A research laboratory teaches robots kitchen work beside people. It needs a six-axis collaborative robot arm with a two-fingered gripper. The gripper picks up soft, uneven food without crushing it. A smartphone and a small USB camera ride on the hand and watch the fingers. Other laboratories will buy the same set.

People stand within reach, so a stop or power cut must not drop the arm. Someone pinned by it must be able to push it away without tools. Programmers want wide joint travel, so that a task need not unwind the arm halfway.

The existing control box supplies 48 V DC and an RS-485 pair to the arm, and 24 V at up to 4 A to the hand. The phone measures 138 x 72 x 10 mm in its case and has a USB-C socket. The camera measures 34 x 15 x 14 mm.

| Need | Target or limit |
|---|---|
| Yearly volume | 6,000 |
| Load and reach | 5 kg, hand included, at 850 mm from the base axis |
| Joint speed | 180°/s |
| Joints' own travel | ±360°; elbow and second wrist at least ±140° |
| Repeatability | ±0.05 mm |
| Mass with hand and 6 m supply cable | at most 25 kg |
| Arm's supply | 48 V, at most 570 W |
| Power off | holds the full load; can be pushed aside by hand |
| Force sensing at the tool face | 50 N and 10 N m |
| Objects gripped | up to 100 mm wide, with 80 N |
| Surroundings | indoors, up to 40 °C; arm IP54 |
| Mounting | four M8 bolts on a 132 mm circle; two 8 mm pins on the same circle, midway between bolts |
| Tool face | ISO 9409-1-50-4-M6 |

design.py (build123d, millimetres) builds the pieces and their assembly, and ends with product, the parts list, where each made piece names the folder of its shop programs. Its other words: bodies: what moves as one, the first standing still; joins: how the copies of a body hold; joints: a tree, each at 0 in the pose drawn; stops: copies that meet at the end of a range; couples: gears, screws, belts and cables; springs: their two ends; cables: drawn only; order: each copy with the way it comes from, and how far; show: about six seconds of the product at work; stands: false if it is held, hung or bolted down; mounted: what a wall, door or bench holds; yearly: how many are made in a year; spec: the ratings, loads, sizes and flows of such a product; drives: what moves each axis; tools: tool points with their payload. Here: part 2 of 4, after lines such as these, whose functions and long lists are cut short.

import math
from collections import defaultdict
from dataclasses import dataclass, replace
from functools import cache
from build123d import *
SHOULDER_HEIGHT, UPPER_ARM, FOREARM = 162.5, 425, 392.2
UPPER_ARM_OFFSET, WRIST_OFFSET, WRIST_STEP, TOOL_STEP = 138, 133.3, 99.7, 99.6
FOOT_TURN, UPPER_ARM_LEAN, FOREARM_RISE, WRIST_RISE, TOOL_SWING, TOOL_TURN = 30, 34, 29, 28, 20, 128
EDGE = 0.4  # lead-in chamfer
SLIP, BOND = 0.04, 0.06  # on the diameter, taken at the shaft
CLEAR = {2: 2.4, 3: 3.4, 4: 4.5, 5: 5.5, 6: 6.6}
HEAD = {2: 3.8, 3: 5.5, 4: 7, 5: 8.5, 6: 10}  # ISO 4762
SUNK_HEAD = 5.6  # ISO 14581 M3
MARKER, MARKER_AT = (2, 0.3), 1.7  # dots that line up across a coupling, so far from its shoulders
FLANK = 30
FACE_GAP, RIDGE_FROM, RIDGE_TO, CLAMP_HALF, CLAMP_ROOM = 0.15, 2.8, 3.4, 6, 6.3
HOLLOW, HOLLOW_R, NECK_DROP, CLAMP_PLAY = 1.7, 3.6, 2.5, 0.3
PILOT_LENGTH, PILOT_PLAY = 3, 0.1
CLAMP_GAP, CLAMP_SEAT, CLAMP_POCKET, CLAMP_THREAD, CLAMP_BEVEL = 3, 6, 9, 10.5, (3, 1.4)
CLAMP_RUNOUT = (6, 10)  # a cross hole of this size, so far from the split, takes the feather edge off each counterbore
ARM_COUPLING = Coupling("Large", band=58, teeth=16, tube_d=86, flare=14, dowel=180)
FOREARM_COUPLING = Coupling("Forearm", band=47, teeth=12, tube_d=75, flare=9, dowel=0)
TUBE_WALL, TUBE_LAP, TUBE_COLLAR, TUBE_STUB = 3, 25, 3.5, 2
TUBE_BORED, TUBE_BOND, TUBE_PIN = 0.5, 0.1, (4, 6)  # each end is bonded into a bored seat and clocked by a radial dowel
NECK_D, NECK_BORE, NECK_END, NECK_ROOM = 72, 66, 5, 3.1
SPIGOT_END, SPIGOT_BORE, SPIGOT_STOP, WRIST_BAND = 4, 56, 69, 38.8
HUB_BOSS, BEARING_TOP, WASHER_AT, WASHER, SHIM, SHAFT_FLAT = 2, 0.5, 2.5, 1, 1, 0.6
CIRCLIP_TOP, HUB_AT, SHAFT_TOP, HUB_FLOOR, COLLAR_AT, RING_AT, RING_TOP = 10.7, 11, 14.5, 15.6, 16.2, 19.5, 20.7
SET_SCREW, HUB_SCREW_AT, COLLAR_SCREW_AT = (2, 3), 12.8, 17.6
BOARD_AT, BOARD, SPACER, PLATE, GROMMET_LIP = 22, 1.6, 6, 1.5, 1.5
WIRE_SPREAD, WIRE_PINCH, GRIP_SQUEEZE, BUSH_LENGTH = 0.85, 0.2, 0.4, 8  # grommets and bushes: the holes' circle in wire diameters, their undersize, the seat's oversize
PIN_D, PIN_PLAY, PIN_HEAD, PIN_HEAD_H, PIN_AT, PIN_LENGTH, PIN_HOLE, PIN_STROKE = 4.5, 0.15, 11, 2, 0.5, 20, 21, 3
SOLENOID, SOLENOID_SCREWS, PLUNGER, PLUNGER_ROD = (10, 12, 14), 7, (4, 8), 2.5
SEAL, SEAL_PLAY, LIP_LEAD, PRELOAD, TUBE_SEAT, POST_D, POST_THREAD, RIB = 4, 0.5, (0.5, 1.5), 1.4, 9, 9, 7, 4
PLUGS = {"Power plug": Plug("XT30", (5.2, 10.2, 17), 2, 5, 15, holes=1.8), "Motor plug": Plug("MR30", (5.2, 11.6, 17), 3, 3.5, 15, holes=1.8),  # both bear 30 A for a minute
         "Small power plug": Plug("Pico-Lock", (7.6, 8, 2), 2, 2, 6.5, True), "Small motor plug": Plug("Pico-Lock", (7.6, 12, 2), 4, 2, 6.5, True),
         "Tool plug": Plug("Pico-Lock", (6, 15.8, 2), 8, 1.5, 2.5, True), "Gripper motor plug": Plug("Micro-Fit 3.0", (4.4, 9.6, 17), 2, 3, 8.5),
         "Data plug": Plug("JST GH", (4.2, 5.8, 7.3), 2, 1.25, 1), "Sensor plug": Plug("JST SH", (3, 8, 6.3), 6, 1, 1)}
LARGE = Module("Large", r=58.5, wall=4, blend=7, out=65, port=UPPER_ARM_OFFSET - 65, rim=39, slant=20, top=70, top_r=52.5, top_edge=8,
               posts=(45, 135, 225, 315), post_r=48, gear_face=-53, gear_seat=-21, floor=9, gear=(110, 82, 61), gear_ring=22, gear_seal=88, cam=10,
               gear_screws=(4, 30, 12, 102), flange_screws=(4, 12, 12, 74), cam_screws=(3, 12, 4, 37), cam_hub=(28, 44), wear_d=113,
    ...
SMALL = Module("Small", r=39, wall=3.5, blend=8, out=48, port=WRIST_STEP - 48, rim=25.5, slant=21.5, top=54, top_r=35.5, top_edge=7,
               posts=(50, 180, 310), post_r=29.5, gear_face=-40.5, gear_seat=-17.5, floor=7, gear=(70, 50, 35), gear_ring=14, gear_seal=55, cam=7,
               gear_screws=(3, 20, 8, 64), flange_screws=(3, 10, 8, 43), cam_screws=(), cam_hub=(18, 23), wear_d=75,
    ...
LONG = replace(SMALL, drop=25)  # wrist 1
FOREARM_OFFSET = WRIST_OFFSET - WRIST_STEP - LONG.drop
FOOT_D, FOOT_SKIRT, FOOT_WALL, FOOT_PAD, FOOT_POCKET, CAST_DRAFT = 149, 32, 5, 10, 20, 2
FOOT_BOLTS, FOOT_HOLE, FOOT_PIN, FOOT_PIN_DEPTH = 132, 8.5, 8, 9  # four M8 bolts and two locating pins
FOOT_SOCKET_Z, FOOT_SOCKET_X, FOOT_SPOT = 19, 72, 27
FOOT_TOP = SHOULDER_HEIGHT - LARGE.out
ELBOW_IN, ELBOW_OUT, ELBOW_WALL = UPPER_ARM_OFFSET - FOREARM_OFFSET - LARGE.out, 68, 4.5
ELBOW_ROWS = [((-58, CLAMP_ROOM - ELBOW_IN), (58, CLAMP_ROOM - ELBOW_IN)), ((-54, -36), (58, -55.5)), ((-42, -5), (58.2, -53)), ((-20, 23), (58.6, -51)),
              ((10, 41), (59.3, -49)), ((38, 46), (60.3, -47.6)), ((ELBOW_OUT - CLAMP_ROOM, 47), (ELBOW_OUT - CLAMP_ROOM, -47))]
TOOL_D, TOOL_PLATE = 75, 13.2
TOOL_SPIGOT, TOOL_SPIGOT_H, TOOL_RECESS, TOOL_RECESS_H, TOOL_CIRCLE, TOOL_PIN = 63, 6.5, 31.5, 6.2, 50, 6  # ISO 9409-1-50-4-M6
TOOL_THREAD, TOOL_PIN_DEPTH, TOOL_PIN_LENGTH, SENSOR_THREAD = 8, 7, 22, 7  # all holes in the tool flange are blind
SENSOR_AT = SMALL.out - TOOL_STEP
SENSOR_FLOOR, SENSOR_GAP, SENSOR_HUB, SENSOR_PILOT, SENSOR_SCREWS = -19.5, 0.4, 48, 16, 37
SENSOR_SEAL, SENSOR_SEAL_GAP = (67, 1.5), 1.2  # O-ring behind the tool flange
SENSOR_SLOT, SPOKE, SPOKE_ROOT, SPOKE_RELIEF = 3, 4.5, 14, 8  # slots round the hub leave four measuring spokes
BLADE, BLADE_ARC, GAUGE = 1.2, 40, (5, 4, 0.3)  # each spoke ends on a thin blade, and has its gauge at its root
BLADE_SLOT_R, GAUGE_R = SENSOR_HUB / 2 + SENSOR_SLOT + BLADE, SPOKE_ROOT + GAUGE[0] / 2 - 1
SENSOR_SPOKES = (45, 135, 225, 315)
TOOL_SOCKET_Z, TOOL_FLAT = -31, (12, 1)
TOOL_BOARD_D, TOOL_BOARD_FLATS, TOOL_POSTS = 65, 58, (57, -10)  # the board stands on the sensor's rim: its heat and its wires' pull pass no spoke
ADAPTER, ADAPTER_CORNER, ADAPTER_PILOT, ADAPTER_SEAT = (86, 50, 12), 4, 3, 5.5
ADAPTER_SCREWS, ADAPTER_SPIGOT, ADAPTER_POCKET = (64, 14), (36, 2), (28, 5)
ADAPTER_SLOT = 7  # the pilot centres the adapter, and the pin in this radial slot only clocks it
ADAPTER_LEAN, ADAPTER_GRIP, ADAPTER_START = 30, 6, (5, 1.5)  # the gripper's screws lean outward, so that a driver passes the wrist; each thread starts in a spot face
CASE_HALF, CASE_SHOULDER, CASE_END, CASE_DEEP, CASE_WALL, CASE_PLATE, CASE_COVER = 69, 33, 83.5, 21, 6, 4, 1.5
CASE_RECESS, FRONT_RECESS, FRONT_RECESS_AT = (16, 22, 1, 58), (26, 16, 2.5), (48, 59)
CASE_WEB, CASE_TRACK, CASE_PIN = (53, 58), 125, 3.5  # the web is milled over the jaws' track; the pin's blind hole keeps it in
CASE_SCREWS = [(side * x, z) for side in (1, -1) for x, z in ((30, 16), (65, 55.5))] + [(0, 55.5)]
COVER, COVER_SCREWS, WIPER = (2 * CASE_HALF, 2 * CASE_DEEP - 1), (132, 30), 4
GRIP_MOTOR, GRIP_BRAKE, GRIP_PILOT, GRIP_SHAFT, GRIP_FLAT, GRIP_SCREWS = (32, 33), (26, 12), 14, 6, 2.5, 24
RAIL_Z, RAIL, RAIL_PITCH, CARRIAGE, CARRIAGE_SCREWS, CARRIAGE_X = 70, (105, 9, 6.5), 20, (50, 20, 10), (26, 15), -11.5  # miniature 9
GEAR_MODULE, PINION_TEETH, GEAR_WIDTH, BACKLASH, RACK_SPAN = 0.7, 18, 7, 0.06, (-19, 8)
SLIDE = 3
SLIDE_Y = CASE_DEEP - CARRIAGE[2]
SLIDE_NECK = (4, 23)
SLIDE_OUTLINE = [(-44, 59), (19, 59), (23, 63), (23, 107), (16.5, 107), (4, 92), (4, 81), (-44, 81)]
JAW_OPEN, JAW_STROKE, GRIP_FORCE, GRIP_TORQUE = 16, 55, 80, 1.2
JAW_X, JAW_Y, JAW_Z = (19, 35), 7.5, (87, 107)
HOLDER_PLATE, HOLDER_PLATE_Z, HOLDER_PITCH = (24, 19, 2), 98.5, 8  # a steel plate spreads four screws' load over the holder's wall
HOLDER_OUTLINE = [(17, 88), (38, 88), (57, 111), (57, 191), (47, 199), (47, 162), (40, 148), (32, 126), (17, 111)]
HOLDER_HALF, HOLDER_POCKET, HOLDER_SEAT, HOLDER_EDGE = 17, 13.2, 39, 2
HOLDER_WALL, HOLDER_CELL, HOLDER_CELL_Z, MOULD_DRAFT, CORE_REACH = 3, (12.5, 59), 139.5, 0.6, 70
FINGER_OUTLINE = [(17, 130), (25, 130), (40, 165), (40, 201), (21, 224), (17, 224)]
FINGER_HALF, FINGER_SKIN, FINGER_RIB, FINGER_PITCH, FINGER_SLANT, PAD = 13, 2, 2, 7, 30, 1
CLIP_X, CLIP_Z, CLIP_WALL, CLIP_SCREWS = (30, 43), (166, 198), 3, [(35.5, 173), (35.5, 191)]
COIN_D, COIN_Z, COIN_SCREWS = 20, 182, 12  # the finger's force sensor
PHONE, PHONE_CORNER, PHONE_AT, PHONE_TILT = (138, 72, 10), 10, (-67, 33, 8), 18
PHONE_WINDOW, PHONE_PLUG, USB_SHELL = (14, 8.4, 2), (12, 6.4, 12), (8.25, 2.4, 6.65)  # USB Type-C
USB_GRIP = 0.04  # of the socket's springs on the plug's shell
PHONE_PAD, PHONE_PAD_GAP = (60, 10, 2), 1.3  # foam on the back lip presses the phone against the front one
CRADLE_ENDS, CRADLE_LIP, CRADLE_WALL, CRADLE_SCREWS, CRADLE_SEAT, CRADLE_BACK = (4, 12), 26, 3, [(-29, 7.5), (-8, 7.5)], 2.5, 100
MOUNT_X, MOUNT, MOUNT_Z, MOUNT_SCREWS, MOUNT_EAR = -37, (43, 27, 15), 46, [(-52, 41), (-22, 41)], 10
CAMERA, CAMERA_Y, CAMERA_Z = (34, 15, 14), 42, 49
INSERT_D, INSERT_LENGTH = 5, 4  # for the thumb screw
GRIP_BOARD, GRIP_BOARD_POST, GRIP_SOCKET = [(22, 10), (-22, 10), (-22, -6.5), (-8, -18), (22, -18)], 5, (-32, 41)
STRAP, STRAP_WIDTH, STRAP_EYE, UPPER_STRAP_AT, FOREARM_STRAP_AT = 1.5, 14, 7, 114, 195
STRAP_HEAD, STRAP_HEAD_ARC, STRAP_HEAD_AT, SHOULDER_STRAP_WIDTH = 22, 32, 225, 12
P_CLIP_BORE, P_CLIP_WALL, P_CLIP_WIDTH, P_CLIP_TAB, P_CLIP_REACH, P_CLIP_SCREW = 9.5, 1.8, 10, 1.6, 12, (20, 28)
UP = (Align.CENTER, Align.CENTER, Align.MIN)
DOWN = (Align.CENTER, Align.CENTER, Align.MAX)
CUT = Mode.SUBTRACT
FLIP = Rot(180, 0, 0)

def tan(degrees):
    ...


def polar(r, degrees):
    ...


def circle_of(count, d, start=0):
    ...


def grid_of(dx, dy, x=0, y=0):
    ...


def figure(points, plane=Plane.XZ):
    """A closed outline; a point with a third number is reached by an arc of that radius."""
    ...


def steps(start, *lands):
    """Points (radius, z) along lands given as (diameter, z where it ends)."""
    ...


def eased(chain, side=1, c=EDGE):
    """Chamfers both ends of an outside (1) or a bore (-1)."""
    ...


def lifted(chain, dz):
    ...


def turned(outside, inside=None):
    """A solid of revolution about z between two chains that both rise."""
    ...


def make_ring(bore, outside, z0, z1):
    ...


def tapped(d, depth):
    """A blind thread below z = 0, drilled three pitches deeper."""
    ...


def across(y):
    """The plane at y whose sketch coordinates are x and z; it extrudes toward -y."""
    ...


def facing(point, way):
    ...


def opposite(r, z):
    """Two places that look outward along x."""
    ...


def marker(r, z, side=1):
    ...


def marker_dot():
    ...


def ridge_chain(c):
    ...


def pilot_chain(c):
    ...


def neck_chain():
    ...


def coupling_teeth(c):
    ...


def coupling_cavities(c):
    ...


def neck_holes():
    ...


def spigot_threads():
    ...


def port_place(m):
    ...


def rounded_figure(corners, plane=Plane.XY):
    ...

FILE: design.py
def make_wave_spring(m):
    return make_ring(m.brake_d + 0.5, m.clutch[0], 0, m.spring_height)


def make_brake_shim(m):
    return make_ring(m.brake_d + 0.1, m.clutch[0], 0, SHIM)


def make_wave_washer(m):
    bore, sheet, _ = m.preload
    wave = (PRELOAD - sheet) / 2
    rims = [Edge.make_spline([(*polar(d / 2, a), wave + polar(wave, 3 * a)[0]) for a in range(0, 360, 10)], periodic=True) for d in (bore, m.bearing[1] - 0.4)]
    with BuildPart() as washer:
        extrude(Face.make_surface_from_curves(*rims), sheet, dir=(0, 0, 1))
    return washer.part


def make_circlip(m):
    thickness, groove, width, lug = m.circlip
    with BuildPart() as circlip:
        with BuildSketch():
            Rectangle(3 * lug, groove, align=(Align.CENTER, Align.MAX))
            Circle(groove / 2 + lug, mode=Mode.INTERSECT)
            with Locations((0, 0.2 * width)):
                Circle(groove / 2 + 0.8 * width)
            Circle(groove / 2, mode=CUT)
            Rectangle(lug, groove, align=(Align.CENTER, Align.MAX), mode=CUT)
            with Locations(*[(side * lug, -math.sqrt((groove + lug) ** 2 / 4 - lug ** 2)) for side in (1, -1)]):
                Circle(0.23 * lug, mode=CUT)
        extrude(amount=thickness)
    return circlip.part


def wire_seats(m, wire):
    return [polar(WIRE_SPREAD * wire, angle) for angle in m.seats]


def wire_grip(m, wire, outside):
    """Rubber that its seat squeezes round each of the three wires. Between two of these they twist, with 3 mm of slack; no twist or pull reaches a plug."""
    # A knife cut from each hole to the rim lets its wire in from the side, and closes in the seat
    with BuildPart() as grip:
        add(turned(outside))
        with Locations(*wire_seats(m, wire)):
            add(turned(eased(steps(outside[0][1], (wire - WIRE_PINCH, outside[-1][1])), -1, WIRE_PINCH)), mode=CUT)
    return grip.part


def make_grommet(m, wire):
    """In the cover plate; a wrist's sits in the board."""
    (hole, flange), sheet = m.grommet, PLATE if m.clamped else BOARD
    return wire_grip(m, wire, eased(steps(-sheet - GROMMET_LIP, (flange, -sheet), (hole + GRIP_SQUEEZE, 0), (flange, GROMMET_LIP)), c=1))


def make_tube_bush(m, wire):
    """In the cable tube's output end, whose edge its collar covers."""
    return wire_grip(m, wire, eased(steps(-GROMMET_LIP, (m.tube[0], 0), (m.tube[1] + GRIP_SQUEEZE, BUSH_LENGTH)), c=1))


def make_motor_encoder_ring(m):
    return make_ring(*m.encoder[:2], RING_AT, RING_TOP)


def collar_screw(m):
    return opposite((m.tube_seat - SLIP) / 2 + SET_SCREW[1], COLLAR_SCREW_AT)[0]


def make_output_encoder_ring(m):
    bore, outside, _ = m.nonius
    with BuildPart() as ring:
        add(turned(steps(COLLAR_AT, (m.tube_seat + 2 * SET_SCREW[1], RING_AT - 0.6), (outside, RING_TOP)), steps(COLLAR_AT, (m.tube_seat, RING_AT), (bore, RING_TOP))), rotation=(0, 0, 90))
        with Locations(collar_screw(m)):
            Cylinder(SET_SCREW[0] / 2, 3 * SET_SCREW[1], mode=CUT)
    return ring.part


def make_solenoid():
    foot = 1 - SOLENOID[2]
    with BuildPart() as solenoid:
        Box(*SOLENOID, align=DOWN)
        chamfer(solenoid.edges().filter_by(Axis.Z), 1)
        add(turned(steps(foot - 1, (PLUNGER_ROD + 0.1, foot), (PLUNGER[0] + 0.1, foot + PLUNGER[1] + PIN_STROKE))), mode=CUT)
        with GridLocations(0, SOLENOID_SCREWS, 1, 2):
            Hole(2 / 2, 4)
    return solenoid.part


def make_plunger():
    """Drawn with power on: its rod holds the brake pin's head down, under the star."""
    foot = 1 - SOLENOID[2]
    return turned(steps(PIN_AT + PIN_HEAD_H - BOARD_AT, (PLUNGER_ROD, foot), (PLUNGER[0], foot + PLUNGER[1])))


def make_plug(name):
    # The keyed plug and the soldered socket that it latches into are drawn as one
    deep, wide, high = PLUGS[name].size
    with BuildPart() as plug:
        if PLUGS[name].lying:
            Box(deep, wide - 2, high, align=UP)
            with Locations((-1, 0)):
                Box(deep - 2, wide, high, align=UP)
        else:
            Box(deep, wide, 0.6 * high, align=UP)
            Box(deep - 0.6, wide - 2, high, align=UP)
            with Locations((deep / 2, 0, high / 2)):
                Box(1.2, 2, high / 2, align=UP)
    return plug.part


# ================================================================ clamps, foot, tubes and elbow
def clamp_profile(c):
    neck, groove, swell = c.neck + CLAMP_PLAY, c.ridge + CLAMP_PLAY, RIDGE_FROM - 0.2
    low, high = RIDGE_TO + (NECK_DROP - CLAMP_PLAY) * tan(FLANK), RIDGE_TO - CLAMP_PLAY * tan(FLANK)
    inside = [(neck, -CLAMP_HALF), (neck, -low), (groove, -high), (groove, -swell), (groove, swell, 3.3), (groove, high), (neck, low), (neck, CLAMP_HALF)]
    face, land = c.clamp - CLAMP_BEVEL[0], CLAMP_HALF - CLAMP_BEVEL[1]
    return [(face, -CLAMP_HALF), (c.clamp, -land), (c.clamp, land), (face, CLAMP_HALF)], inside


def clamp_ends(c):
    return [facing((CLAMP_GAP / 2, side * c.screw, 0), (-1, 0, 0)) for side in (1, -1)]


def clamp_runouts(c):
    return [facing((CLAMP_RUNOUT[1], side * c.clamp, 0), (0, side, 0)) for side in (1, -1)]


def make_clamp_half(c, threaded):
    with BuildPart() as half:
        add(turned(*clamp_profile(c)), rotation=(0, 0, 180))
        split(bisect_by=Plane.YZ.offset(CLAMP_GAP / 2))
        with Locations(*clamp_ends(c)):
            add(tapped(5, CLAMP_THREAD) if threaded else turned(steps(-CLAMP_SEAT, (CLEAR[5], 0))), mode=CUT)
        if not threaded:
            with BuildSketch(Plane.YZ.offset(CLAMP_SEAT)):
                with GridLocations(2 * c.screw, 0, 2, 1):
                    Circle(CLAMP_POCKET / 2)
            extrude(amount=c.band, mode=CUT)
            with Locations(*clamp_runouts(c)):
                Hole(CLAMP_RUNOUT[0] / 2, c.clamp - c.screw)
    return half.part


def foot_pockets(grown):
    with BuildPart() as pockets:
        with BuildSketch(Plane.XY.offset(FOOT_PAD - 3 * grown)):
            with PolarLocations(FOOT_BOLTS / 2 + 10, 4, start_angle=45):
                SlotCenterToCenter(20, FOOT_POCKET - 3 + 2 * grown)
        extrude(amount=FOOT_TOP + 3 * grown, taper=-CAST_DRAFT / 2)
    return pockets.part


def foot_skirt(inset):
    r = FOOT_D / 2 - inset
    return [(r, 0), (r - FOOT_SKIRT * tan(CAST_DRAFT), FOOT_SKIRT), (ARM_COUPLING.band - 0.6 * inset, FOOT_TOP - CLAMP_ROOM - 1.6 * inset, -150)]


@cache
def foot_skin():
    with BuildPart() as skin:
        add(turned(foot_skirt(0)))
        add(foot_pockets(0), mode=CUT)
    return skin.part


@cache
def foot_room():
    mouth = ARM_COUPLING.bore - 1.5
    with BuildPart() as room:
        add(turned([*foot_skirt(FOOT_WALL), (mouth, FOOT_TOP - CLAMP_ROOM - 3), (mouth - 1, FOOT_TOP + 20)]))
        add(foot_pockets(FOOT_WALL), mode=CUT)
        with BuildSketch():  # bosses for the locating pins, and a pad for the socket
            with GridLocations(0, FOOT_BOLTS + 10, 1, 2):
                SlotCenterToCenter(10, FOOT_PIN + 6, rotation=90)
            with Locations((FOOT_SOCKET_X, 0)):
                RectangleRounded(14, FOOT_SPOT + 3, 3)
        extrude(amount=FOOT_TOP, taper=-CAST_DRAFT, mode=CUT)
    return room.part


def make_foot():
    with BuildPart() as foot:
        add(foot_skin())
        with Locations(Pos(0, 0, FOOT_TOP) * FLIP):
            add(turned(pilot_chain(ARM_COUPLING)))
            Cylinder(ARM_COUPLING.bore, 4 * CLAMP_ROOM, mode=CUT)
            add(coupling_cavities(ARM_COUPLING), mode=CUT)
        add(foot_room(), mode=CUT)
        with PolarLocations(FOOT_BOLTS / 2, 4, start_angle=45):
            Cylinder(FOOT_HOLE / 2, FOOT_PAD, align=UP, mode=CUT)
        with GridLocations(0, FOOT_BOLTS, 1, 2):
            Cylinder(FOOT_PIN / 2, FOOT_PIN_DEPTH, align=UP, mode=CUT)
        with Locations(facing((FOOT_SOCKET_X, 0, FOOT_SOCKET_Z), (1, 0, 0))):
            add(turned(steps(-12, (20, 0), (FOOT_SPOT, 5))), mode=CUT)
    return foot.part


def tube_starts(c):
    """From the coupling's middle plane to the plain tube."""
    return CLAMP_ROOM + TUBE_COLLAR + c.flare + TUBE_STUB


def tube_end_profile(c, teeth=0):
    collar, seam, lap = c.band - 0.5, tube_starts(c), c.seat_d - TUBE_BOND
    crest = [(c.ridge - HOLLOW, -teeth)] if teeth else []
    outside = [*crest, *ridge_chain(c), (collar, CLAMP_ROOM), (collar, CLAMP_ROOM + TUBE_COLLAR), (c.tube_d / 2, seam - TUBE_STUB, 3 * c.flare), (c.tube_d / 2, seam),
               *steps(seam, (lap, seam + TUBE_LAP - EDGE)), (lap / 2 - EDGE, seam + TUBE_LAP)]
    bore = min(c.tube_d / 2 - 2 * TUBE_WALL, c.socket)
    return outside, [(c.socket, outside[0][1]), (c.socket, seam - 10), (bore, seam - 3), (bore, seam + TUBE_LAP)]


def dowel_place(c, z):
    return Rot(0, 0, c.dowel) * facing((c.tube_d / 2, 0, z), (1, 0, 0))


def dowel_hole(c, z):
    return dowel_place(c, z) * turned(steps(-3 * TUBE_WALL, (TUBE_PIN[0], 1)))


def tube_end_marker(c):
    return marker(c.band - 0.5, CLAMP_ROOM + MARKER_AT, -1)


def make_tube_end(c):
    with BuildPart() as end:
        add(turned(*tube_end_profile(c)))
        add(coupling_teeth(c))
        add([dowel_hole(c, tube_starts(c) + TUBE_LAP / 2), tube_end_marker(c) * marker_dot()], mode=CUT)
    return end.part


TIP_SEAM = NECK_END + 3
UPPER_TUBE = UPPER_ARM - 2 * (LARGE.port + tube_starts(ARM_COUPLING))
FOREARM_TUBE = FOREARM - ELBOW_OUT - tube_starts(FOREARM_COUPLING) - SMALL.port - TIP_SEAM


def forearm_tip_profile():
    d, top = FOREARM_COUPLING.tube_d, TIP_SEAM + TUBE_LAP
    return (eased(steps(-SPIGOT_END, (NECK_BORE - PILOT_PLAY, NECK_END), (d, TIP_SEAM), (FOREARM_COUPLING.seat_d - TUBE_BOND, top))),
            eased(steps(-SPIGOT_END, (SPIGOT_BORE, TIP_SEAM), (d - 4 * TUBE_WALL, top)), -1))


def make_forearm_tip():
    with BuildPart() as tip:
        add(turned(*forearm_tip_profile()))
        add([spigot_threads(), dowel_hole(FOREARM_COUPLING, TIP_SEAM + TUBE_LAP / 2)], mode=CUT)
    return tip.part


def tube_profile(c, length):
    seat = TUBE_LAP + 1
    return steps(0, (c.tube_d, length)), eased(steps(0, (c.seat_d, seat), (c.tube_d - 2 * TUBE_WALL, length - seat), (c.seat_d, length)), -1)


def make_tube(c, length):
    with BuildPart() as tube:
        add(turned(*tube_profile(c, length)))
        add([dowel_hole(c, z) for z in (TUBE_LAP / 2, length - TUBE_LAP / 2)], mode=CUT)
    return tube.part


ELBOW_PORTS = [(ARM_COUPLING, Pos(0, 0, -ELBOW_IN)), (FOREARM_COUPLING, Plane((ELBOW_OUT, 0, 0), x_dir=(0, 0, 1), z_dir=(-1, 0, 0)).location)]
ELBOW_MARKERS = [place * marker(c.band - 0.2, CLAMP_ROOM + MARKER_AT) for c, place in ELBOW_PORTS]


@cache
def elbow_bend(inset):
    with BuildPart() as bend:
        for back, throat in ELBOW_ROWS:
            a, b = Vector(back[0], 0, back[1]), Vector(throat[0], 0, throat[1])
            with BuildSketch(Plane((a + b) / 2, x_dir=b - a, z_dir=(b - a).cross(Vector(0, 1, 0)))):
                Circle((b - a).length / 2 - inset)
        loft()
    return bend.part


@cache
def elbow_room():
    with BuildPart() as room:
        add(elbow_bend(ELBOW_WALL))
        for _, place in ELBOW_PORTS:
            split(bisect_by=Plane(place).offset(CLAMP_ROOM + ELBOW_WALL + 1))
        for c, place in ELBOW_PORTS:
            with Locations(place):
                Cylinder(c.bore - 1.5, 40)
    return room.part


def make_elbow():
    with BuildPart() as elbow:
        add(elbow_bend(0))
        for c, place in ELBOW_PORTS:
            with Locations(place):
                add(turned(pilot_chain(c)))
                Cylinder(c.bore, 30, mode=CUT)
                add(coupling_cavities(c), mode=CUT)
        add(elbow_room(), mode=CUT)
        with Locations(*ELBOW_MARKERS):
            add(marker_dot(), mode=CUT)
    return elbow.part


# ================================================================ force sensor and tool flange
def sensor_profile():
    outside = lifted(neck_chain(), SENSOR_AT) + steps(SENSOR_AT + NECK_ROOM, (TOOL_D, -TOOL_PLATE - SENSOR_SEAL_GAP), (SENSOR_SEAL[0], -TOOL_PLATE - SENSOR_GAP), (SENSOR_HUB, -TOOL_PLATE))
    return outside, eased(steps(SENSOR_AT - NECK_END, (NECK_BORE, SENSOR_FLOOR), (SENSOR_PILOT, -TOOL_PLATE)), -1)


TOOL_SOCKET = facing((0, TOOL_D / 2 - TOOL_FLAT[1], TOOL_SOCKET_Z), (0, 1, 0))
SENSOR_SCREW_SPOTS, TOOL_SCREW_SPOTS, TOOL_POST_SPOTS = circle_of(4, SENSOR_SCREWS), circle_of(4, TOOL_CIRCLE, 45), circle_of(2, *TOOL_POSTS)

SLOT_ASIDE = (SPOKE + SENSOR_SLOT) / 2
SLOT_TURN = math.degrees(math.asin(2 * SLOT_ASIDE / SENSOR_HUB))  # where the slot beside a spoke turns to run round the hub


def sensor_slots():
    """Of the spoke on +x: the slots beside it, the one from there to the next spoke, and the one behind its blade."""
    with BuildSketch() as slots:
        end = polar(SENSOR_HUB / 2, SLOT_TURN)[0]
        with Locations(*[((SPOKE_ROOT + end) / 2, side * SLOT_ASIDE) for side in (1, -1)]):
            SlotCenterToCenter(end - SPOKE_ROOT, SENSOR_SLOT)
        SlotArc(Edge.make_circle(SENSOR_HUB / 2, start_angle=SLOT_TURN, end_angle=90 - SLOT_TURN), SENSOR_SLOT)
        SlotArc(Edge.make_circle(BLADE_SLOT_R, start_angle=-BLADE_ARC / 2, end_angle=BLADE_ARC / 2), SENSOR_SLOT)
    return slots.sketch


def make_sensor_body():
    """A gauge sees 1.1 microstrain a newton along the axis, and 850 at the range's 10 N m. The wrist's peak of 28 N m loads a spoke to 310 of its 500 MPa."""
    with BuildPart() as body:
        add(turned(*sensor_profile()))
        with Locations((0, 0, SENSOR_AT)):
            add(neck_holes(), mode=CUT)
        with BuildSketch(Plane.XY.offset(SENSOR_FLOOR)):
            with Locations(*[Rot(0, 0, spoke) for spoke in SENSOR_SPOKES]):
                add(sensor_slots())
            with Locations(*SENSOR_SCREW_SPOTS):
                Circle(CLEAR[4] / 2)
            with Locations(*TOOL_POST_SPOTS):
                Circle(3 / 2)
        extrude(amount=-SENSOR_FLOOR, dir=(0, 0, 1), mode=CUT)
        with BuildSketch(Plane.XY.offset(-TOOL_PLATE - SENSOR_GAP)):  # the spokes stand clear of the tool flange
            with PolarLocations(SENSOR_HUB / 2, len(SENSOR_SPOKES), SENSOR_SPOKES[0]):
                SlotCenterToCenter(SENSOR_HUB - 2 * SPOKE_ROOT, SPOKE_RELIEF)
        extrude(amount=SENSOR_GAP, mode=CUT)
        with Locations(TOOL_SOCKET):
            Cylinder(8 / 2, 12, mode=CUT)
        with Locations((0, TOOL_D / 2, TOOL_SOCKET_Z)):
            Box(TOOL_D, 2 * TOOL_FLAT[1], TOOL_FLAT[0], mode=CUT)
    return body.part


def tool_flange_profile():
    top = -TOOL_PLATE - 2
    outside = eased(steps(top, (SENSOR_PILOT - SLIP, -TOOL_PLATE), (TOOL_D, -TOOL_SPIGOT_H), (TOOL_SPIGOT, 0)))
    return outside, [(0, top), (0, -TOOL_RECESS_H), *steps(-TOOL_RECESS_H, (TOOL_RECESS, -EDGE)), (TOOL_RECESS / 2 + EDGE, 0)]


def make_tool_flange():
    with BuildPart() as flange:
        add(turned(*tool_flange_profile()))
        with Locations(*TOOL_SCREW_SPOTS):
            add(tapped(6, TOOL_THREAD), mode=CUT)
        with Locations((TOOL_CIRCLE / 2, 0)):
            Hole(TOOL_PIN / 2, TOOL_PIN_DEPTH)
        with Locations(*[Pos(x, y, -TOOL_PLATE) * FLIP for x, y in SENSOR_SCREW_SPOTS]):
            add(tapped(4, SENSOR_THREAD), mode=CUT)
    return flange.part


def make_tool_board():
    with BuildPart() as board:
        with BuildSketch():  # flats let the gauges' leads and the socket pass
            Circle(TOOL_BOARD_D / 2)
            Rectangle(TOOL_BOARD_FLATS, TOOL_BOARD_FLATS, rotation=SENSOR_SPOKES[0], mode=Mode.INTERSECT)
            Rectangle(2 * TOOL_BOARD_D, TOOL_BOARD_FLATS, mode=Mode.INTERSECT)
        extrude(amount=BOARD)
        with Locations(*[(x, -y) for x, y in TOOL_POST_SPOTS]):
            Hole(3.2 / 2)
    return board.part


# ================================================================ gripper
FRONT = CASE_DEEP + CASE_PLATE
HOLDER_SCREWS = grid_of(HOLDER_PITCH, HOLDER_PITCH, 0, HOLDER_PLATE_Z)
# where the gripper's screws cross the adapter's face; each looks toward its head
ADAPTER_AXES = [Pos(x, y, ADAPTER[2]) * Rot(0, math.copysign(180 - ADAPTER_LEAN, x), 0) for x, y in grid_of(*ADAPTER_SCREWS)]


def make_adapter():
    with BuildPart() as adapter:
        with BuildSketch():
            RectangleRounded(*ADAPTER[:2], ADAPTER_CORNER)
            with Locations((TOOL_CIRCLE / 2, 0)):
                SlotOverall(ADAPTER_SLOT, TOOL_PIN, mode=CUT)
        extrude(amount=ADAPTER[2])
        Cylinder((TOOL_RECESS - SLIP) / 2, ADAPTER_PILOT, align=DOWN)
        chamfer(adapter.edges().sort_by(Axis.Z)[0], EDGE)
        with Locations((0, 0, ADAPTER[2])):
            with Locations(*TOOL_SCREW_SPOTS):
                CounterBoreHole(CLEAR[6] / 2, HEAD[6] / 2 + 0.5, ADAPTER[2] - ADAPTER_SEAT, ADAPTER[2] + ADAPTER_PILOT)
            Cylinder((ADAPTER_SPIGOT[0] - PILOT_PLAY) / 2, ADAPTER_SPIGOT[1], align=UP)
            chamfer(adapter.edges().sort_by(Axis.Z)[-1], EDGE)
            Cylinder(ADAPTER_POCKET[0] / 2, 2 * ADAPTER_POCKET[1], mode=CUT)
        with Locations(*ADAPTER_AXES):
            add(turned(steps(-ADAPTER_GRIP, (CLEAR[4], ADAPTER_GRIP), (HEAD[4] + 1, 2 * ADAPTER[2]))), mode=CUT)
        with Locations(*[facing((x, FRONT, z), (0, 1, 0)) for x, z in CRADLE_SCREWS]):
            add(tapped(4, 9), mode=CUT)
    return adapter.part


def frame_outline(stock=0):
    """Half of the frame's outside, of its upper window and of its open lower bay."""
    top, inner = ADAPTER[2], CASE_HALF - CASE_WALL
    slope = (CASE_HALF - ADAPTER[0] / 2) / (CASE_SHOULDER - top)
    outside = [(ADAPTER[0] / 2 - slope * stock, top - stock), (CASE_HALF, CASE_SHOULDER), (CASE_HALF, CASE_END + stock)]
    return outside, [(inner - 21, top + CASE_WALL + 1), (inner, CASE_SHOULDER + 3), (inner, CASE_WEB[0] - stock / 2)], [(inner, CASE_WEB[1] + 0.75 * stock), (inner, CASE_END + 20)]


def frame_casting():
    """With 2 mm of stock on the two ends, 1.5 mm on the web's jaw side, and 1 mm on its other side and on the frame's."""
    with BuildPart() as frame:
        for half, mode, lean in zip(frame_outline(2), (Mode.ADD, CUT, CUT), (1, -1, -1)):
            corners = [(x, z, 1 if lean > 0 else 4) for x, z in half + [(-x, z) for x, z in half[::-1]]]
            extrude(rounded_figure(corners, across(0)), CASE_DEEP + 1, both=True, taper=lean, mode=mode)
    return frame.part


def make_gripper_frame():
    top = ADAPTER[2]
    with BuildPart() as frame:
        add(frame_casting())
        with Locations((0, 0, top)):
            Box(3 * CASE_HALF, 2 * CASE_DEEP, CASE_END - top, align=UP, mode=Mode.INTERSECT)
        with BuildSketch(across(0)):  # the motor's seat
            with Locations((0, CASE_WEB[0] - 7)):
                RectangleRounded(GRIP_MOTOR[0] + 14, 14, 6.5)
        extrude(amount=CASE_DEEP, both=True, mode=CUT)
        with BuildSketch(Plane.XY.offset(CASE_WEB[0] - 2)):
            Circle(GRIP_PILOT / 2)
            with GridLocations(GRIP_SCREWS, 0, 2, 1):
                Circle(CLEAR[3] / 2)
        extrude(amount=10, mode=CUT)
        with Locations((0, 0, CASE_WEB[1])):  # the jaws run 1 mm clear of this face
            Box(CASE_TRACK, 2 * FRONT, CASE_END, align=UP, mode=CUT)
        with BuildSketch(Plane.XY.offset(top)):  # the motor goes in by the bore that takes the adapter's spigot
            Circle(ADAPTER_SPIGOT[0] / 2)
        extrude(amount=CASE_WALL + 2, mode=CUT)
        with Locations(*ADAPTER_AXES):
            add(turned(steps(-2 * CASE_WALL, (4, -ADAPTER_START[1]), (ADAPTER_START[0], ADAPTER_GRIP))), mode=CUT)
        with Locations((TOOL_CIRCLE / 2, 0, top)):
            Cylinder(TOOL_PIN / 2 + 0.05, CASE_PIN, align=UP, mode=CUT)
        with Locations(*[facing((x, side * CASE_DEEP, z), (0, side, 0)) for x, z in CASE_SCREWS for side in (1, -1)]):
            add(tapped(3, 7), mode=CUT)
        with Locations(*[(x, y, CASE_END) for x, y in grid_of(*COVER_SCREWS)]):
            add(tapped(3, 6), mode=CUT)
        with BuildSketch(Plane.YZ.offset(CASE_HALF)):
            with Locations((0, CASE_RECESS[3])):
                RectangleRounded(*CASE_RECESS[:2], 4.5)
        extrude(amount=-CASE_RECESS[2], mode=CUT)
    return frame.part


RAIL_SCREWS = [(k * RAIL_PITCH, RAIL_Z) for k in range(-2, 3)]


def side_plate_outline():
    half = [(x, z, 2) for x, z in frame_outline()[0][:2]] + [(CASE_HALF, CASE_END + CASE_COVER, 2)]
    return half + [(-x, z, r) for x, z, r in half[::-1]]


def make_side_plate(rear):
    """Lies flat with its outer face on z = 0; its y is the tool's z."""
    with BuildPart() as plate:
        extrude(rounded_figure(side_plate_outline()), CASE_PLATE, dir=(0, 0, 1))
        with Locations(*[Pos(x, z) * FLIP for x, z in CASE_SCREWS]):
            CounterSinkHole(CLEAR[3] / 2, SUNK_HEAD / 2, counter_sink_angle=90)
        with Locations(*RAIL_SCREWS, *MOUNT_SCREWS):
            Hole(3 / 2)
        if rear:
            with Locations((-GRIP_SOCKET[0], GRIP_SOCKET[1])):
                Hole(8 / 2)
            with Locations((-P_CLIP_SCREW[0], P_CLIP_SCREW[1])):
                Hole(3 / 2)
        else:
            with Locations(FRONT_RECESS_AT):
                add(make_slab(*FRONT_RECESS[:2], CASE_RECESS[2], FRONT_RECESS[2]), mode=CUT)
    return plate.part


NOTCH_X = SLIDE_NECK[0] - JAW_OPEN, SLIDE_NECK[1] + JAW_STROKE - JAW_OPEN
WIPER_SIZE = NOTCH_X[1] - NOTCH_X[0] - 1, CASE_DEEP - SLIDE_Y - 0.5


def jaw_cover_outline():
    """A notch in each side, whose ends stop a jaw."""
    (x0, x1), a, b, y = NOTCH_X, COVER[0] / 2, COVER[1] / 2, SLIDE_Y - SLIDE - 1
    half = [(a, b, 2), (x1, b, 0.8), (x1, y, 0.8), (x0, y, 0.8), (x0, b, 0.8), (-a, b, 2)]
    return half + [(-x, -y, r) for x, y, r in half]


def make_jaw_cover():
    with BuildPart() as cover:
        extrude(rounded_figure(jaw_cover_outline()), CASE_COVER, dir=(0, 0, 1))
        with Locations(*grid_of(*COVER_SCREWS)):
            Hole(3.2 / 2)
    return cover.part


def make_wiper():
    """Fills the cover's notch behind a jaw."""
    return make_slab(*WIPER_SIZE, WIPER, 1)


def make_grip_motor():
    with BuildPart() as motor:
        add(turned(eased(steps(-GRIP_MOTOR[1] - GRIP_BRAKE[1], (GRIP_BRAKE[0], -GRIP_MOTOR[1]), (GRIP_MOTOR[0], 0), (GRIP_PILOT - 0.1, 3)))))
        with GridLocations(GRIP_SCREWS, 0, 2, 1):
            Hole(3 / 2, 6)
        Cylinder(GRIP_SHAFT / 2 + 0.05, 20, mode=CUT)
    return motor.part


def make_grip_shaft():
    end = RAIL_Z + GEAR_WIDTH / 2 - CASE_WEB[0]
    with BuildPart() as shaft:
        add(turned(eased(steps(-9.9, (GRIP_SHAFT - SLIP, end)))))
        with Locations((0, GRIP_FLAT - SLIP / 2, end - GEAR_WIDTH)):
            Box(GRIP_SHAFT, GRIP_SHAFT, GEAR_WIDTH, align=(Align.CENTER, Align.MIN, Align.MIN), mode=CUT)
    return shaft.part


def pinion_bore():
    with BuildSketch() as bore:
        Circle(GRIP_SHAFT / 2)
        split(bisect_by=Plane.YZ.offset(GRIP_FLAT), keep=Keep.BOTTOM)
    return bore.sketch


PINION_R = GEAR_MODULE * PINION_TEETH / 2


def make_pinion():
    base, tip, root = PINION_R * math.cos(math.radians(20)), PINION_R + GEAR_MODULE, PINION_R - 1.25 * GEAR_MODULE

    def half_angle(r):
        roll = math.acos(base / r)
        return math.degrees((math.pi * GEAR_MODULE / 2 - BACKLASH) / (2 * PINION_R) + tan(20) - math.radians(20) - math.tan(roll) + roll)

    radii = [base + (tip - base) * (k / 4) ** 1.5 for k in range(5)]
    with BuildPart() as pinion:
        with BuildSketch():
            with BuildLine():
                for k in range(PINION_TEETH):
                    at, on = 360 * k / PINION_TEETH, 360 * (k + 1) / PINION_TEETH
                    rise, fall = [polar(r, at - half_angle(r)) for r in radii], [polar(r, at + half_angle(r)) for r in radii[::-1]]
                    Spline(*rise)
                    RadiusArc(rise[-1], fall[0], -tip)
                    Spline(*fall)
                    Polyline(fall[-1], polar(root, at + half_angle(base)), polar(root, on - half_angle(base)), polar(base, on - half_angle(base)))
            make_face()
            add(pinion_bore(), mode=CUT)
        extrude(amount=GEAR_WIDTH)
    return pinion.part


def rack_ends():
    return [(k + side / 2) * math.pi * GEAR_MODULE for k, side in zip(RACK_SPAN, (-1, 1))]


def jaw_rack():
    """Its pitch line lies on the x axis, and its teeth point to -y."""
    pitch, depth = math.pi * GEAR_MODULE, 1.25 * GEAR_MODULE
    mouth, root = (pitch / 4 + BACKLASH / 2 + h * tan(20) for h in (GEAR_MODULE, -depth))
    x0, x1 = rack_ends()
    with BuildPart() as rack:
        with BuildSketch():
            with Locations((x0, -GEAR_MODULE)):
                Rectangle(x1 - x0, SLIDE, align=Align.MIN)
            with Locations(*[(k * pitch, 0) for k in range(RACK_SPAN[0], RACK_SPAN[1] + 1)]):
                Polygon((-mouth, -GEAR_MODULE), (mouth, -GEAR_MODULE), (root, depth), (-root, depth), align=None, mode=CUT)
        extrude(amount=GEAR_WIDTH / 2, both=True)
    return rack.part


def make_rail():
    with BuildPart() as rail:
        Box(*RAIL, align=UP)
        with Locations((0, RAIL[1] / 2, 4.5), (0, -RAIL[1] / 2, 4.5)):
            Box(RAIL[0], 1.6, 1.6, mode=CUT)
        with Locations(*[(x, 0, RAIL[2]) for x, _ in RAIL_SCREWS]):
            CounterBoreHole(3.5 / 2, 3, 3.5)
    return rail.part


def make_carriage():
    with BuildPart() as carriage:
        with Locations((0, 0, CARRIAGE[2])):
            Box(*CARRIAGE[:2], CARRIAGE[2] - 2, align=DOWN)
            with Locations(*grid_of(*CARRIAGE_SCREWS)):
                Hole(3 / 2, 4)
        Box(CARRIAGE[0], RAIL[1] + 0.1, RAIL[2] + 0.05, align=UP, mode=CUT)
        with Locations((0, RAIL[1] / 2, 4.5), (0, -RAIL[1] / 2, 4.5)):
            Box(CARRIAGE[0], 1.5, 1.5)
    return carriage.part


SLIDE_SCREWS = grid_of(*CARRIAGE_SCREWS, CARRIAGE_X, RAIL_Z)


def jaw_body(stock=0):
    """The plate that lies on the carriage, and the block that takes the finger."""
    with BuildPart() as body:
        extrude(rounded_figure([(x, z, 1) for x, z in SLIDE_OUTLINE], across(SLIDE_Y + stock)), SLIDE + stock, dir=(0, -1, 0))
        with BuildSketch(across(SLIDE_Y + stock)):
            with Locations((JAW_X[0], JAW_Z[0])):
                RectangleRounded(JAW_X[1] - JAW_X[0], JAW_Z[1] - JAW_Z[0], 0.5, align=Align.MIN)
        extrude(amount=SLIDE_Y + stock + JAW_Y)
    return body.part


def make_jaw():
    with BuildPart() as jaw:
        add(jaw_body())
        with Locations((0, PINION_R, RAIL_Z)):
            add(jaw_rack())
        with Locations(*[facing((x, SLIDE_Y, z), (0, 1, 0)) for x, z in SLIDE_SCREWS]):
            Hole(3.2 / 2)
        with Locations(*[facing((JAW_X[1], y, z), (1, 0, 0)) for y, z in HOLDER_SCREWS]):
            add(tapped(4, 9), mode=CUT)
    return jaw.part


COIN_X = HOLDER_OUTLINE[4][0]
COIN_SCREW_SPOTS = [(COIN_X + HOLDER_WALL, 0, COIN_Z + side * COIN_SCREWS / 2) for side in (1, -1)]


def holder_outside():
    with BuildPart() as outside:
        extrude(rounded_figure([(x, z, 2.5) for x, z in HOLDER_OUTLINE], across(0)), HOLDER_HALF, both=True, taper=MOULD_DRAFT)
        chamfer(outside.faces().filter_by(Axis.Y).edges(), HOLDER_EDGE)
    return outside.part


def holder_pockets():
    """The jaw's seat, and cells beside a rib."""
    with BuildPart() as pockets:
        with BuildSketch(Plane.YZ.offset(JAW_X[1])):
            with Locations((0, JAW_Z[1] + 0.2)):
                RectangleRounded(2 * HOLDER_POCKET, 30, 1, align=(Align.CENTER, Align.MAX))
        with BuildSketch(Plane.YZ.offset(HOLDER_OUTLINE[2][0] - HOLDER_WALL)):
            with Locations(*[(side * (HOLDER_CELL[0] / 2 + 1), HOLDER_CELL_Z) for side in (1, -1)]):
                RectangleRounded(*HOLDER_CELL, 1.5)
            with Locations(*[(side * (COIN_D - 1) / 2, COIN_Z - 0.5) for side in (1, -1)]):
                RectangleRounded(8, COIN_D, 1.5)
        extrude(amount=-CORE_REACH, taper=-MOULD_DRAFT)
    return pockets.part


def holder_wells():
    # Open wells for the heads of the screws into jaw and sensor keep the moulded wall even
    with BuildPart() as wells:
        for x, z, size in ((HOLDER_SEAT, HOLDER_PLATE_Z - 2, (2 * HOLDER_POCKET, HOLDER_PLATE[1] + 5, 1.5)), (COIN_X + HOLDER_WALL, COIN_Z, (7, COIN_SCREWS + 7, 1.5))):
            with BuildSketch(Plane.YZ.offset(x)):
                with Locations((0, z)):
                    RectangleRounded(*size)
        extrude(amount=CORE_REACH, taper=-MOULD_DRAFT)
        for d, depth, spots in ((4, HOLDER_SEAT - JAW_X[1], [(HOLDER_SEAT, y, z) for y, z in HOLDER_SCREWS]), (3, HOLDER_WALL, COIN_SCREW_SPOTS)):
            with Locations(*[facing(spot, (1, 0, 0)) for spot in spots]):
                Cylinder(CLEAR[d] / 2, depth, align=DOWN)
    return wells.part


def make_finger_holder():
    with BuildPart() as holder:
        add(holder_outside())
        add([holder_pockets(), holder_wells()], mode=CUT)
    return holder.part


def make_holder_plate():
    with BuildPart() as plate:
        add(make_slab(*HOLDER_PLATE, 2))
        with GridLocations(HOLDER_PITCH, HOLDER_PITCH, 2, 2):
            Hole(CLEAR[4] / 2)
    return plate.part


FINGER_BACK = FINGER_OUTLINE[2][0]


def clip_holes():
    return [facing((x, -FINGER_HALF - 2 * CLIP_WALL, z), (0, 1, 0)) * turned(steps(0, (CLEAR[3], CORE_REACH))) for x, z in CLIP_SCREWS]


def clip_outside():
    with BuildPart() as outside:
        with BuildSketch(Plane.YZ.offset(CLIP_X[0])):
            with Locations((0, COIN_Z)):
                Rectangle(2 * (FINGER_HALF + CLIP_WALL + (CLIP_SCREWS[0][0] - CLIP_X[0]) * tan(MOULD_DRAFT)), CLIP_Z[1] - CLIP_Z[0])
        extrude(amount=CLIP_X[1] - CLIP_X[0], taper=MOULD_DRAFT)
    return outside.part


def make_finger_clip():
    with BuildPart() as clip:
        add(clip_outside())
        with BuildSketch(Plane.YZ.offset(FINGER_BACK)):
            with Locations((0, COIN_Z)):
                Rectangle(2 * FINGER_HALF, CORE_REACH)
        extrude(amount=CLIP_X[0] - FINGER_BACK, taper=-MOULD_DRAFT, mode=CUT)
        add(clip_holes(), mode=CUT)
        with Locations(*[facing((FINGER_BACK, side * COIN_SCREWS / 2, COIN_Z), (-1, 0, 0)) for side in (1, -1)]):
            CounterSinkHole(CLEAR[3] / 2, SUNK_HEAD / 2, counter_sink_angle=90)
    return clip.part


def finger_cells():
    """The slanted cells between a fin-ray finger's ribs."""
    with BuildSketch(mode=Mode.PRIVATE) as inside:
        Polygon(*FINGER_OUTLINE, align=None)
        offset(amount=-FINGER_SKIN, kind=Kind.INTERSECTION)
        with Locations((CLIP_X[0] + 1, CLIP_Z[0] + 2)):
            Rectangle(20, CLIP_Z[1] - CLIP_Z[0] - 4, align=Align.MIN, mode=CUT)
        with Locations(*[(FINGER_OUTLINE[0][0], z) for z in range(FINGER_OUTLINE[0][1], FINGER_OUTLINE[-1][1] + 10, FINGER_PITCH)]):
            Rectangle(80, FINGER_RIB, rotation=-FINGER_SLANT, mode=CUT)
    return [across(FINGER_HALF) * cell for cell in inside.sketch.faces() if cell.area > 12]


def finger_outside():
    with BuildPart() as outside:
        extrude(rounded_figure([(x, z, 1) for x, z in FINGER_OUTLINE], across(0)), FINGER_HALF, both=True, taper=MOULD_DRAFT)
    return outside.part


def make_finger():
    with BuildPart() as finger:
        add(finger_outside())
        for cell in finger_cells():
            extrude(Pos(0, -FINGER_HALF, 0) * cell, FINGER_HALF, both=True, taper=-MOULD_DRAFT, mode=CUT)
        with Locations(*[facing((x, 0, z), (0, side, 0)) for x, z in CLIP_SCREWS for side in (1, -1)]):
            Cone(3.2 / 2, 3.2 / 2 + FINGER_HALF * tan(MOULD_DRAFT), FINGER_HALF, align=UP, mode=CUT)
    return finger.part


PAD_SIZE = (FINGER_OUTLINE[-1][1] - FINGER_OUTLINE[0][1] - 2, 2 * FINGER_HALF - 2)


def make_slab(length, width, height, corner):
    with BuildPart() as slab:
        with BuildSketch():
            RectangleRounded(length, width, corner)
        extrude(amount=height)
    return slab.part


def make_grip_pad():
    return make_slab(*PAD_SIZE, PAD, 2)


PHONE_PLACE = Pos(*PHONE_AT) * Rot(PHONE_TILT, 0, 0) * Pos(0, PHONE[1] / 2, 0)
PHONE_SOCKET = Plane((-PHONE[0] / 2, 0, PHONE[2] / 2), x_dir=(0, 1, 0), z_dir=(-1, 0, 0)).location
CRADLE_UNDER = CRADLE_WALL + PHONE_PAD_GAP


def make_phone():
    with BuildPart() as phone:
        add(make_slab(*PHONE, PHONE_CORNER))
        fillet(phone.faces().filter_by(Axis.Z).edges(), 2)
        with Locations((PHONE[0] / 2 - 22, PHONE[1] / 2 - 22, PHONE[2])):  # its cameras look at the fingers
            add(make_slab(34, 34, 1.5, 8))
            with PolarLocations(9, 3):
                Cylinder(6.5, 3, align=UP)
        wide, thick, deep = USB_SHELL
        add(PHONE_SOCKET * FLIP * make_slab(wide, thick - USB_GRIP, deep, 1.15), mode=CUT)
    return phone.part


def make_phone_plug():
    with BuildPart() as plug:
        add([make_slab(*PHONE_PLUG, 2.5), FLIP * make_slab(*USB_SHELL, 1.15)])
    return plug.part


def cradle_outside():
    """In the phone's frame. Its two arms snap round the phone's upper corners."""
    length, width, thick = PHONE
    with BuildPart() as outside:
        with BuildSketch(Plane.XY.offset(-CRADLE_UNDER)):
            with Locations(((CRADLE_ENDS[1] - CRADLE_ENDS[0]) / 2, width / 2 - PHONE_CORNER + 4)):
                Rectangle(length + sum(CRADLE_ENDS), 2 * width, align=(Align.CENTER, Align.MAX))
        extrude(amount=CRADLE_UNDER + thick + CRADLE_WALL + 1, taper=MOULD_DRAFT)
        split(bisect_by=Plane(PHONE_PLACE.inverse() * across(FRONT).location), keep=Keep.BOTTOM)
    return outside.part


def cradle_hollows():
    """The room that is open to the back, the window in the front, the slot between the two lips, and the way in for the plug."""
    length, width, thick = PHONE
    with BuildPart() as room:
        with BuildSketch(Plane.XY.offset(thick + 0.1)):
            RectangleRounded(length + 0.1, width + 0.1, PHONE_CORNER)
            with Locations((0, CRADLE_LIP - width / 2 - 1)):
                Rectangle(CRADLE_BACK, width, align=(Align.CENTER, Align.MAX), mode=CUT)
            with Locations(((length + CRADLE_ENDS[1]) / 2, -5.5)):
                RectangleRounded(CRADLE_ENDS[1] - 5, width - 7, 1)
            with Locations(*[(side * (length / 2 - 1), -width / 2 - 2.5) for side in (1, -1)]):
                RectangleRounded(4.5, 8, 2)
        extrude(amount=-thick - CRADLE_UNDER - 0.1, taper=-MOULD_DRAFT)
        with BuildSketch(Plane.XY.offset(thick - 3.5)):
            with Locations(*[(x - PHONE_AT[0], -width / 2) for x, _ in CRADLE_SCREWS]):
                Rectangle(HEAD[4] + 1, width)
            with Locations((0, -width / 2 - 2.5)):  # the foot is cored out
                Rectangle(length + 3, 10, align=(Align.CENTER, Align.MAX))
        extrude(amount=-thick - PHONE_PAD_GAP, taper=-MOULD_DRAFT)
        split(bisect_by=Plane(PHONE_PLACE.inverse() * across(FRONT + CRADLE_SEAT).location), keep=Keep.BOTTOM)
    with BuildPart() as window:
        with BuildSketch(Plane.XY.offset(thick + 0.1)):
            with Locations((0, CRADLE_LIP)):
                Rectangle(length - 4, width)
        extrude(amount=2 * CRADLE_WALL, taper=-MOULD_DRAFT)
    with BuildPart() as slot:
        with BuildSketch(across(-width / 2)):
            with Locations((0, (thick - PHONE_PAD_GAP) / 2)):
                Rectangle(CRADLE_BACK + 2, thick + PHONE_PAD_GAP)
        extrude(amount=-2 * width, taper=-MOULD_DRAFT)
    with BuildPart() as way_in:
        with BuildSketch(PHONE_SOCKET * Pos(0, 0, -1)):
            RectangleRounded(*PHONE_WINDOW)
        extrude(amount=CORE_REACH, taper=-MOULD_DRAFT)
    return [room.part, window.part, slot.part, way_in.part]


def make_phone_cradle():
    with BuildPart() as cradle:
        with Locations(PHONE_PLACE):
            add(cradle_outside())
            add(cradle_hollows(), mode=CUT)
        with Locations(*[facing((x, FRONT, z), (0, 1, 0)) for x, z in CRADLE_SCREWS]):
            Cylinder(CLEAR[4] / 2, 2 * CRADLE_SEAT, mode=CUT)
    return cradle.part


THUMB_TIP = facing((MOUNT_X - CAMERA[0] / 2, CAMERA_Y, CAMERA_Z + 4), (-1, 0, 0))


def mount_outside():
    with BuildPart() as outside:
        with BuildSketch(across(FRONT)):
            with Locations((MOUNT_X, MOUNT_Z + MOUNT[2] / 2)):
                RectangleRounded(MOUNT[0], MOUNT[2], 1)
        extrude(amount=-MOUNT[1], taper=MOULD_DRAFT)
        with BuildSketch(across(FRONT)):
            with Locations(*[(x, z + 4) for x, z in MOUNT_SCREWS]):
                SlotCenterToCenter(8, MOUNT_EAR, rotation=90)
        extrude(amount=3 - MOUNT[1], taper=MOULD_DRAFT)
    return outside.part


def mount_pocket():
    with BuildPart() as pocket:
        with BuildSketch(Pos(MOUNT_X, CAMERA_Y, CAMERA_Z)):
            RectangleRounded(CAMERA[0] + 0.1, CAMERA[1] + 0.2, 2)
        extrude(amount=CORE_REACH, taper=-MOULD_DRAFT)
    return pocket.part


def mount_hollow():
    with BuildPart() as hollow:
        with BuildSketch(across(FRONT)):
            with Locations((MOUNT_X, MOUNT_Z + MOUNT[2] / 2)):
                RectangleRounded(MOUNT[0] - 5, MOUNT[2] - 5, 1)
        extrude(amount=FRONT + 2.5 + CAMERA[1] / 2 - CAMERA_Y, taper=1)
    return hollow.part


def make_camera_mount():
    with BuildPart() as mount:
        add(mount_outside())
        add([mount_pocket(), mount_hollow()], mode=CUT)
        with Locations(*[facing((x, FRONT + 4, z), (0, 1, 0)) for x, z in MOUNT_SCREWS]):
            add(turned([*steps(-4, (CLEAR[3], 0)), (3, 0), (3 + MOUNT[1] * tan(MOULD_DRAFT), MOUNT[1])]), mode=CUT)
        with Locations(THUMB_TIP * Pos(0, 0, -1)):
            Cylinder(INSERT_D / 2, MOUNT[0], align=UP, mode=CUT)
    return mount.part


def make_camera():
    with BuildPart() as camera:
        add(make_slab(*CAMERA, 2))
        with Locations((0, 0, CAMERA[2] - 1)):
            add(make_slab(CAMERA[0] - 8, CAMERA[1] - 7, 1, 1.5), mode=CUT)
    return camera.part


def make_thumb_screw():
    with BuildPart() as screw:
        add(turned(eased(steps(-8, (4, 0), (15, 9)))))
        with PolarLocations(9, 6):
            Cylinder(2.5, 9, align=UP, mode=CUT)
    return screw.part


def make_strap(r, head=False):
    """Hook and loop tape round a tube of radius r and the cables that lie along it at +x."""
    lean = math.degrees(math.acos((r - STRAP_EYE) / (r + STRAP_EYE)))
    with BuildPart() as strap:
        for grown, mode in ((STRAP, Mode.ADD), (0, CUT)):
            (x0, y0), (x1, y1), eye = polar(r + grown, lean), polar(STRAP_EYE + grown, lean), r + STRAP_EYE
            loop = [(x0, y0), (-r - grown, 0, -r - grown), (x0, -y0, -r - grown), (eye + x1, -y1), (eye + x1, y1, -STRAP_EYE - grown)]
            extrude(figure(loop, Plane.XY), STRAP_WIDTH / 2, both=True, mode=mode)
        if head:
            with BuildSketch(Plane.XZ.rotated((0, 0, STRAP_HEAD_AT - STRAP_HEAD_ARC / 2))):
                with Locations((r + STRAP, 0)):
                    Rectangle(2 * STRAP, STRAP_HEAD)
            revolve(axis=Axis.Z, revolution_arc=STRAP_HEAD_ARC)
    return strap.part


def make_shoulder_strap():
    """Hook and loop tape over the shoulder's flat ring, on which the outer cables slide."""
    return make_ring(2 * ARM_COUPLING.band, 2 * (ARM_COUPLING.band + STRAP), -SHOULDER_STRAP_WIDTH / 2, SHOULDER_STRAP_WIDTH / 2)


P_CLIP_EYE = (-P_CLIP_REACH, P_CLIP_BORE / 2 + P_CLIP_WALL)


def make_cable_clip():
    """A P-clip whose two tabs lie on z = 0, with their hole at the origin. Band and lining are one solid"""
    with BuildPart() as clip:
        with BuildSketch():
            Circle(P_CLIP_WIDTH / 2)
            Rectangle(P_CLIP_REACH, P_CLIP_WIDTH, align=(Align.MAX, Align.CENTER))
            Circle(CLEAR[3] / 2, mode=CUT)
        extrude(amount=P_CLIP_TAB)
        for grown, mode in ((P_CLIP_WALL, Mode.ADD), (0, CUT)):
            with BuildSketch(across(0)):
                with Locations(P_CLIP_EYE):
                    Circle(P_CLIP_BORE / 2 + grown)
            extrude(amount=P_CLIP_WIDTH / 2, both=True, mode=mode)
    return clip.part


# ================================================================ fasteners and sockets
def make_cap_screw(d, length):
    with BuildPart() as screw:
        add(turned(eased(steps(-length, (d, 0), (HEAD[d], d)), c=d / 10)))
        with BuildSketch(Plane.XY.offset(d)):
            RegularPolygon(0.4 * d, 6, major_radius=False)
        extrude(amount=-0.55 * d, mode=CUT)
    return screw.part


def make_button_screw(length, d=3):
    with BuildPart() as screw:
        add(turned([*steps(-length, (d, 0), (1.9 * d, 0.1 * d)), (0.43 * d, 0.55 * d, -d)]))
        with BuildSketch(Plane.XY.offset(0.55 * d)):
            RegularPolygon((d + 1) / 4, 6, major_radius=False)
        extrude(amount=-0.35 * d, mode=CUT)
    return screw.part


def make_set_screw():
    d, length = SET_SCREW
    with BuildPart() as screw:
        add(turned(eased(steps(-length, (d, 0)), c=0.24)))
        with BuildSketch():
            RegularPolygon(0.45, 6, major_radius=False)
        extrude(amount=-1.2, mode=CUT)
    return screw.part


def make_dowel(d, length):
    return turned(eased(steps(0, (d, length)), c=d / 10))

def make_countersunk_screw(length):
    with BuildPart() as screw:
        add(turned([*steps(-length, (3, (3 - SUNK_HEAD) / 2)), (SUNK_HEAD / 2, 0)]))
        with BuildSketch():
            RegularPolygon(1.1, 6, major_radius=False)
        extrude(amount=-1.1, mode=CUT)
    return screw.part


def make_standoff(length, stud=0):
    """M3, 5.5 across flats; without a stud it is a nut."""
    with BuildPart() as standoff:
        with BuildSketch():
            RegularPolygon(5.5 / 2, 6, major_radius=False, rotation=30)
        extrude(amount=length)
        with Locations((0, 0, length)):
            Hole(3 / 2, standoff_thread(length) if stud else length)
        if stud:
            Cylinder(3 / 2, stud, align=DOWN)
    return standoff.part


def standoff_thread(length):
    return min(length - 1, 11)


def make_socket(thread, length):
    """A round panel socket, screwed in from outside."""
    with BuildPart() as socket:
        add(turned(steps(-length, (thread, 0), (1.25 * thread, 2), (thread, 0.7 * thread))))
        with Locations((0, 0, 0.7 * thread)):
            with PolarLocations(0.27 * thread, 8):
                Hole(thread / 16, 3)
    return socket.part


# ================================================================ the pose
X, Y, Z = Vector(1, 0, 0), Vector(0, 1, 0), Vector(0, 0, 1)
UPPER_WAY, FORE_WAY, WRIST_WAY = Z.rotate(Axis.Y, UPPER_ARM_LEAN), (-X).rotate(Axis.Y, FOREARM_RISE), (-X).rotate(Axis.Y, WRIST_RISE)
TOOL_WAY = WRIST_WAY.cross(Y).rotate(Axis((0, 0, 0), WRIST_WAY), TOOL_SWING)


def frame(origin, z, x):
    return Plane(origin, x_dir=x, z_dir=z).location


J1 = frame(Z * SHOULDER_HEIGHT, Z, -Y)
J2 = frame(J1.position - Y * UPPER_ARM_OFFSET, -Y, UPPER_WAY)
J3 = frame(J2.position + UPPER_WAY * UPPER_ARM, -Y, -UPPER_WAY)
ELBOW = frame(J3.position + Y * (UPPER_ARM_OFFSET - FOREARM_OFFSET), Y, FORE_WAY)
J4 = frame(ELBOW.position + FORE_WAY * FOREARM, Y, -FORE_WAY)
J5 = frame(J4.position - Y * (WRIST_OFFSET - FOREARM_OFFSET), -WRIST_WAY, Y)
J6 = frame(J5.position + WRIST_WAY * WRIST_STEP, -TOOL_WAY, -WRIST_WAY)
TOOL = frame(J6.position + TOOL_WAY * TOOL_STEP, TOOL_WAY, WRIST_WAY) * Rot(0, 0, -TOOL_TURN)
FOOT = Rot(0, 0, FOOT_TURN)
FORE = ELBOW * ELBOW_PORTS[1][1] * FLIP
LINKS = ["base", "shoulder link", "upper arm", "forearm", "wrist 1 link", "wrist 2 link", "tool"]
# name, module, its place, the link that carries its housing, the link on its output, and the coupling that the output meets
AXES = [("base", LARGE, J1, LINKS[1], LINKS[0], FOOT * Pos(0, 0, FOOT_TOP) * FLIP),
        ("shoulder", LARGE, J2, LINKS[2], LINKS[1], J1 * port_place(LARGE)),
        ("elbow", LARGE, J3, LINKS[2], LINKS[3], ELBOW * ELBOW_PORTS[0][1]),
        ("wrist 1", LONG, J4, LINKS[3], LINKS[4], J5 * port_place(SMALL)),
        ("wrist 2", SMALL, J5, LINKS[4], LINKS[5], J6 * port_place(SMALL)),
        ("wrist 3", SMALL, J6, LINKS[5], LINKS[6], TOOL * Pos(0, 0, SENSOR_AT))]

# ================================================================ places, joins and order of assembly
places, bodies = defaultdict(list), {link: [] for link in LINKS}
joins, order, joints, stops, springs, couples, drives, cables = ([] for _ in range(8))


def point(place, *xyz):
    return list((place * Pos(*xyz)).position)


def way(place, direction=Z):
    return list((place * Pos(direction)).position - place.position)


def put(piece, body, place, spots=None):
    """Sets one copy at the place, or one at each spot on it, and gives their names."""
    names = []
    for spot in spots or [Location()]:
        places[piece].append(place * (spot if isinstance(spot, Location) else Pos(*spot)))
        names.append(f"{piece}-{len(places[piece])}")
    bodies.setdefault(body, []).extend(names)
    return names


def fit(stage, names, place=None, direction=Z, travel=60, **joined):
    """A step of the order; each keyword is a kind of join, with the copy that it goes to."""
    stage.append({"put": names, **({"from": way(place, direction), "travel": travel} if place is not None else {})})
    joins.extend([name, other[0], kind] for kind, other in joined.items() for name in names)
    return names


def screw_in(stage, piece, body, place, spots, travel=60):
    """Screws that come along their own axes, which are parallel. Those of joints, gripper and fingers go in with medium thread lock."""
    names = put(piece, body, place, spots)
    return fit(stage, names, places[piece][-1], Z, travel)
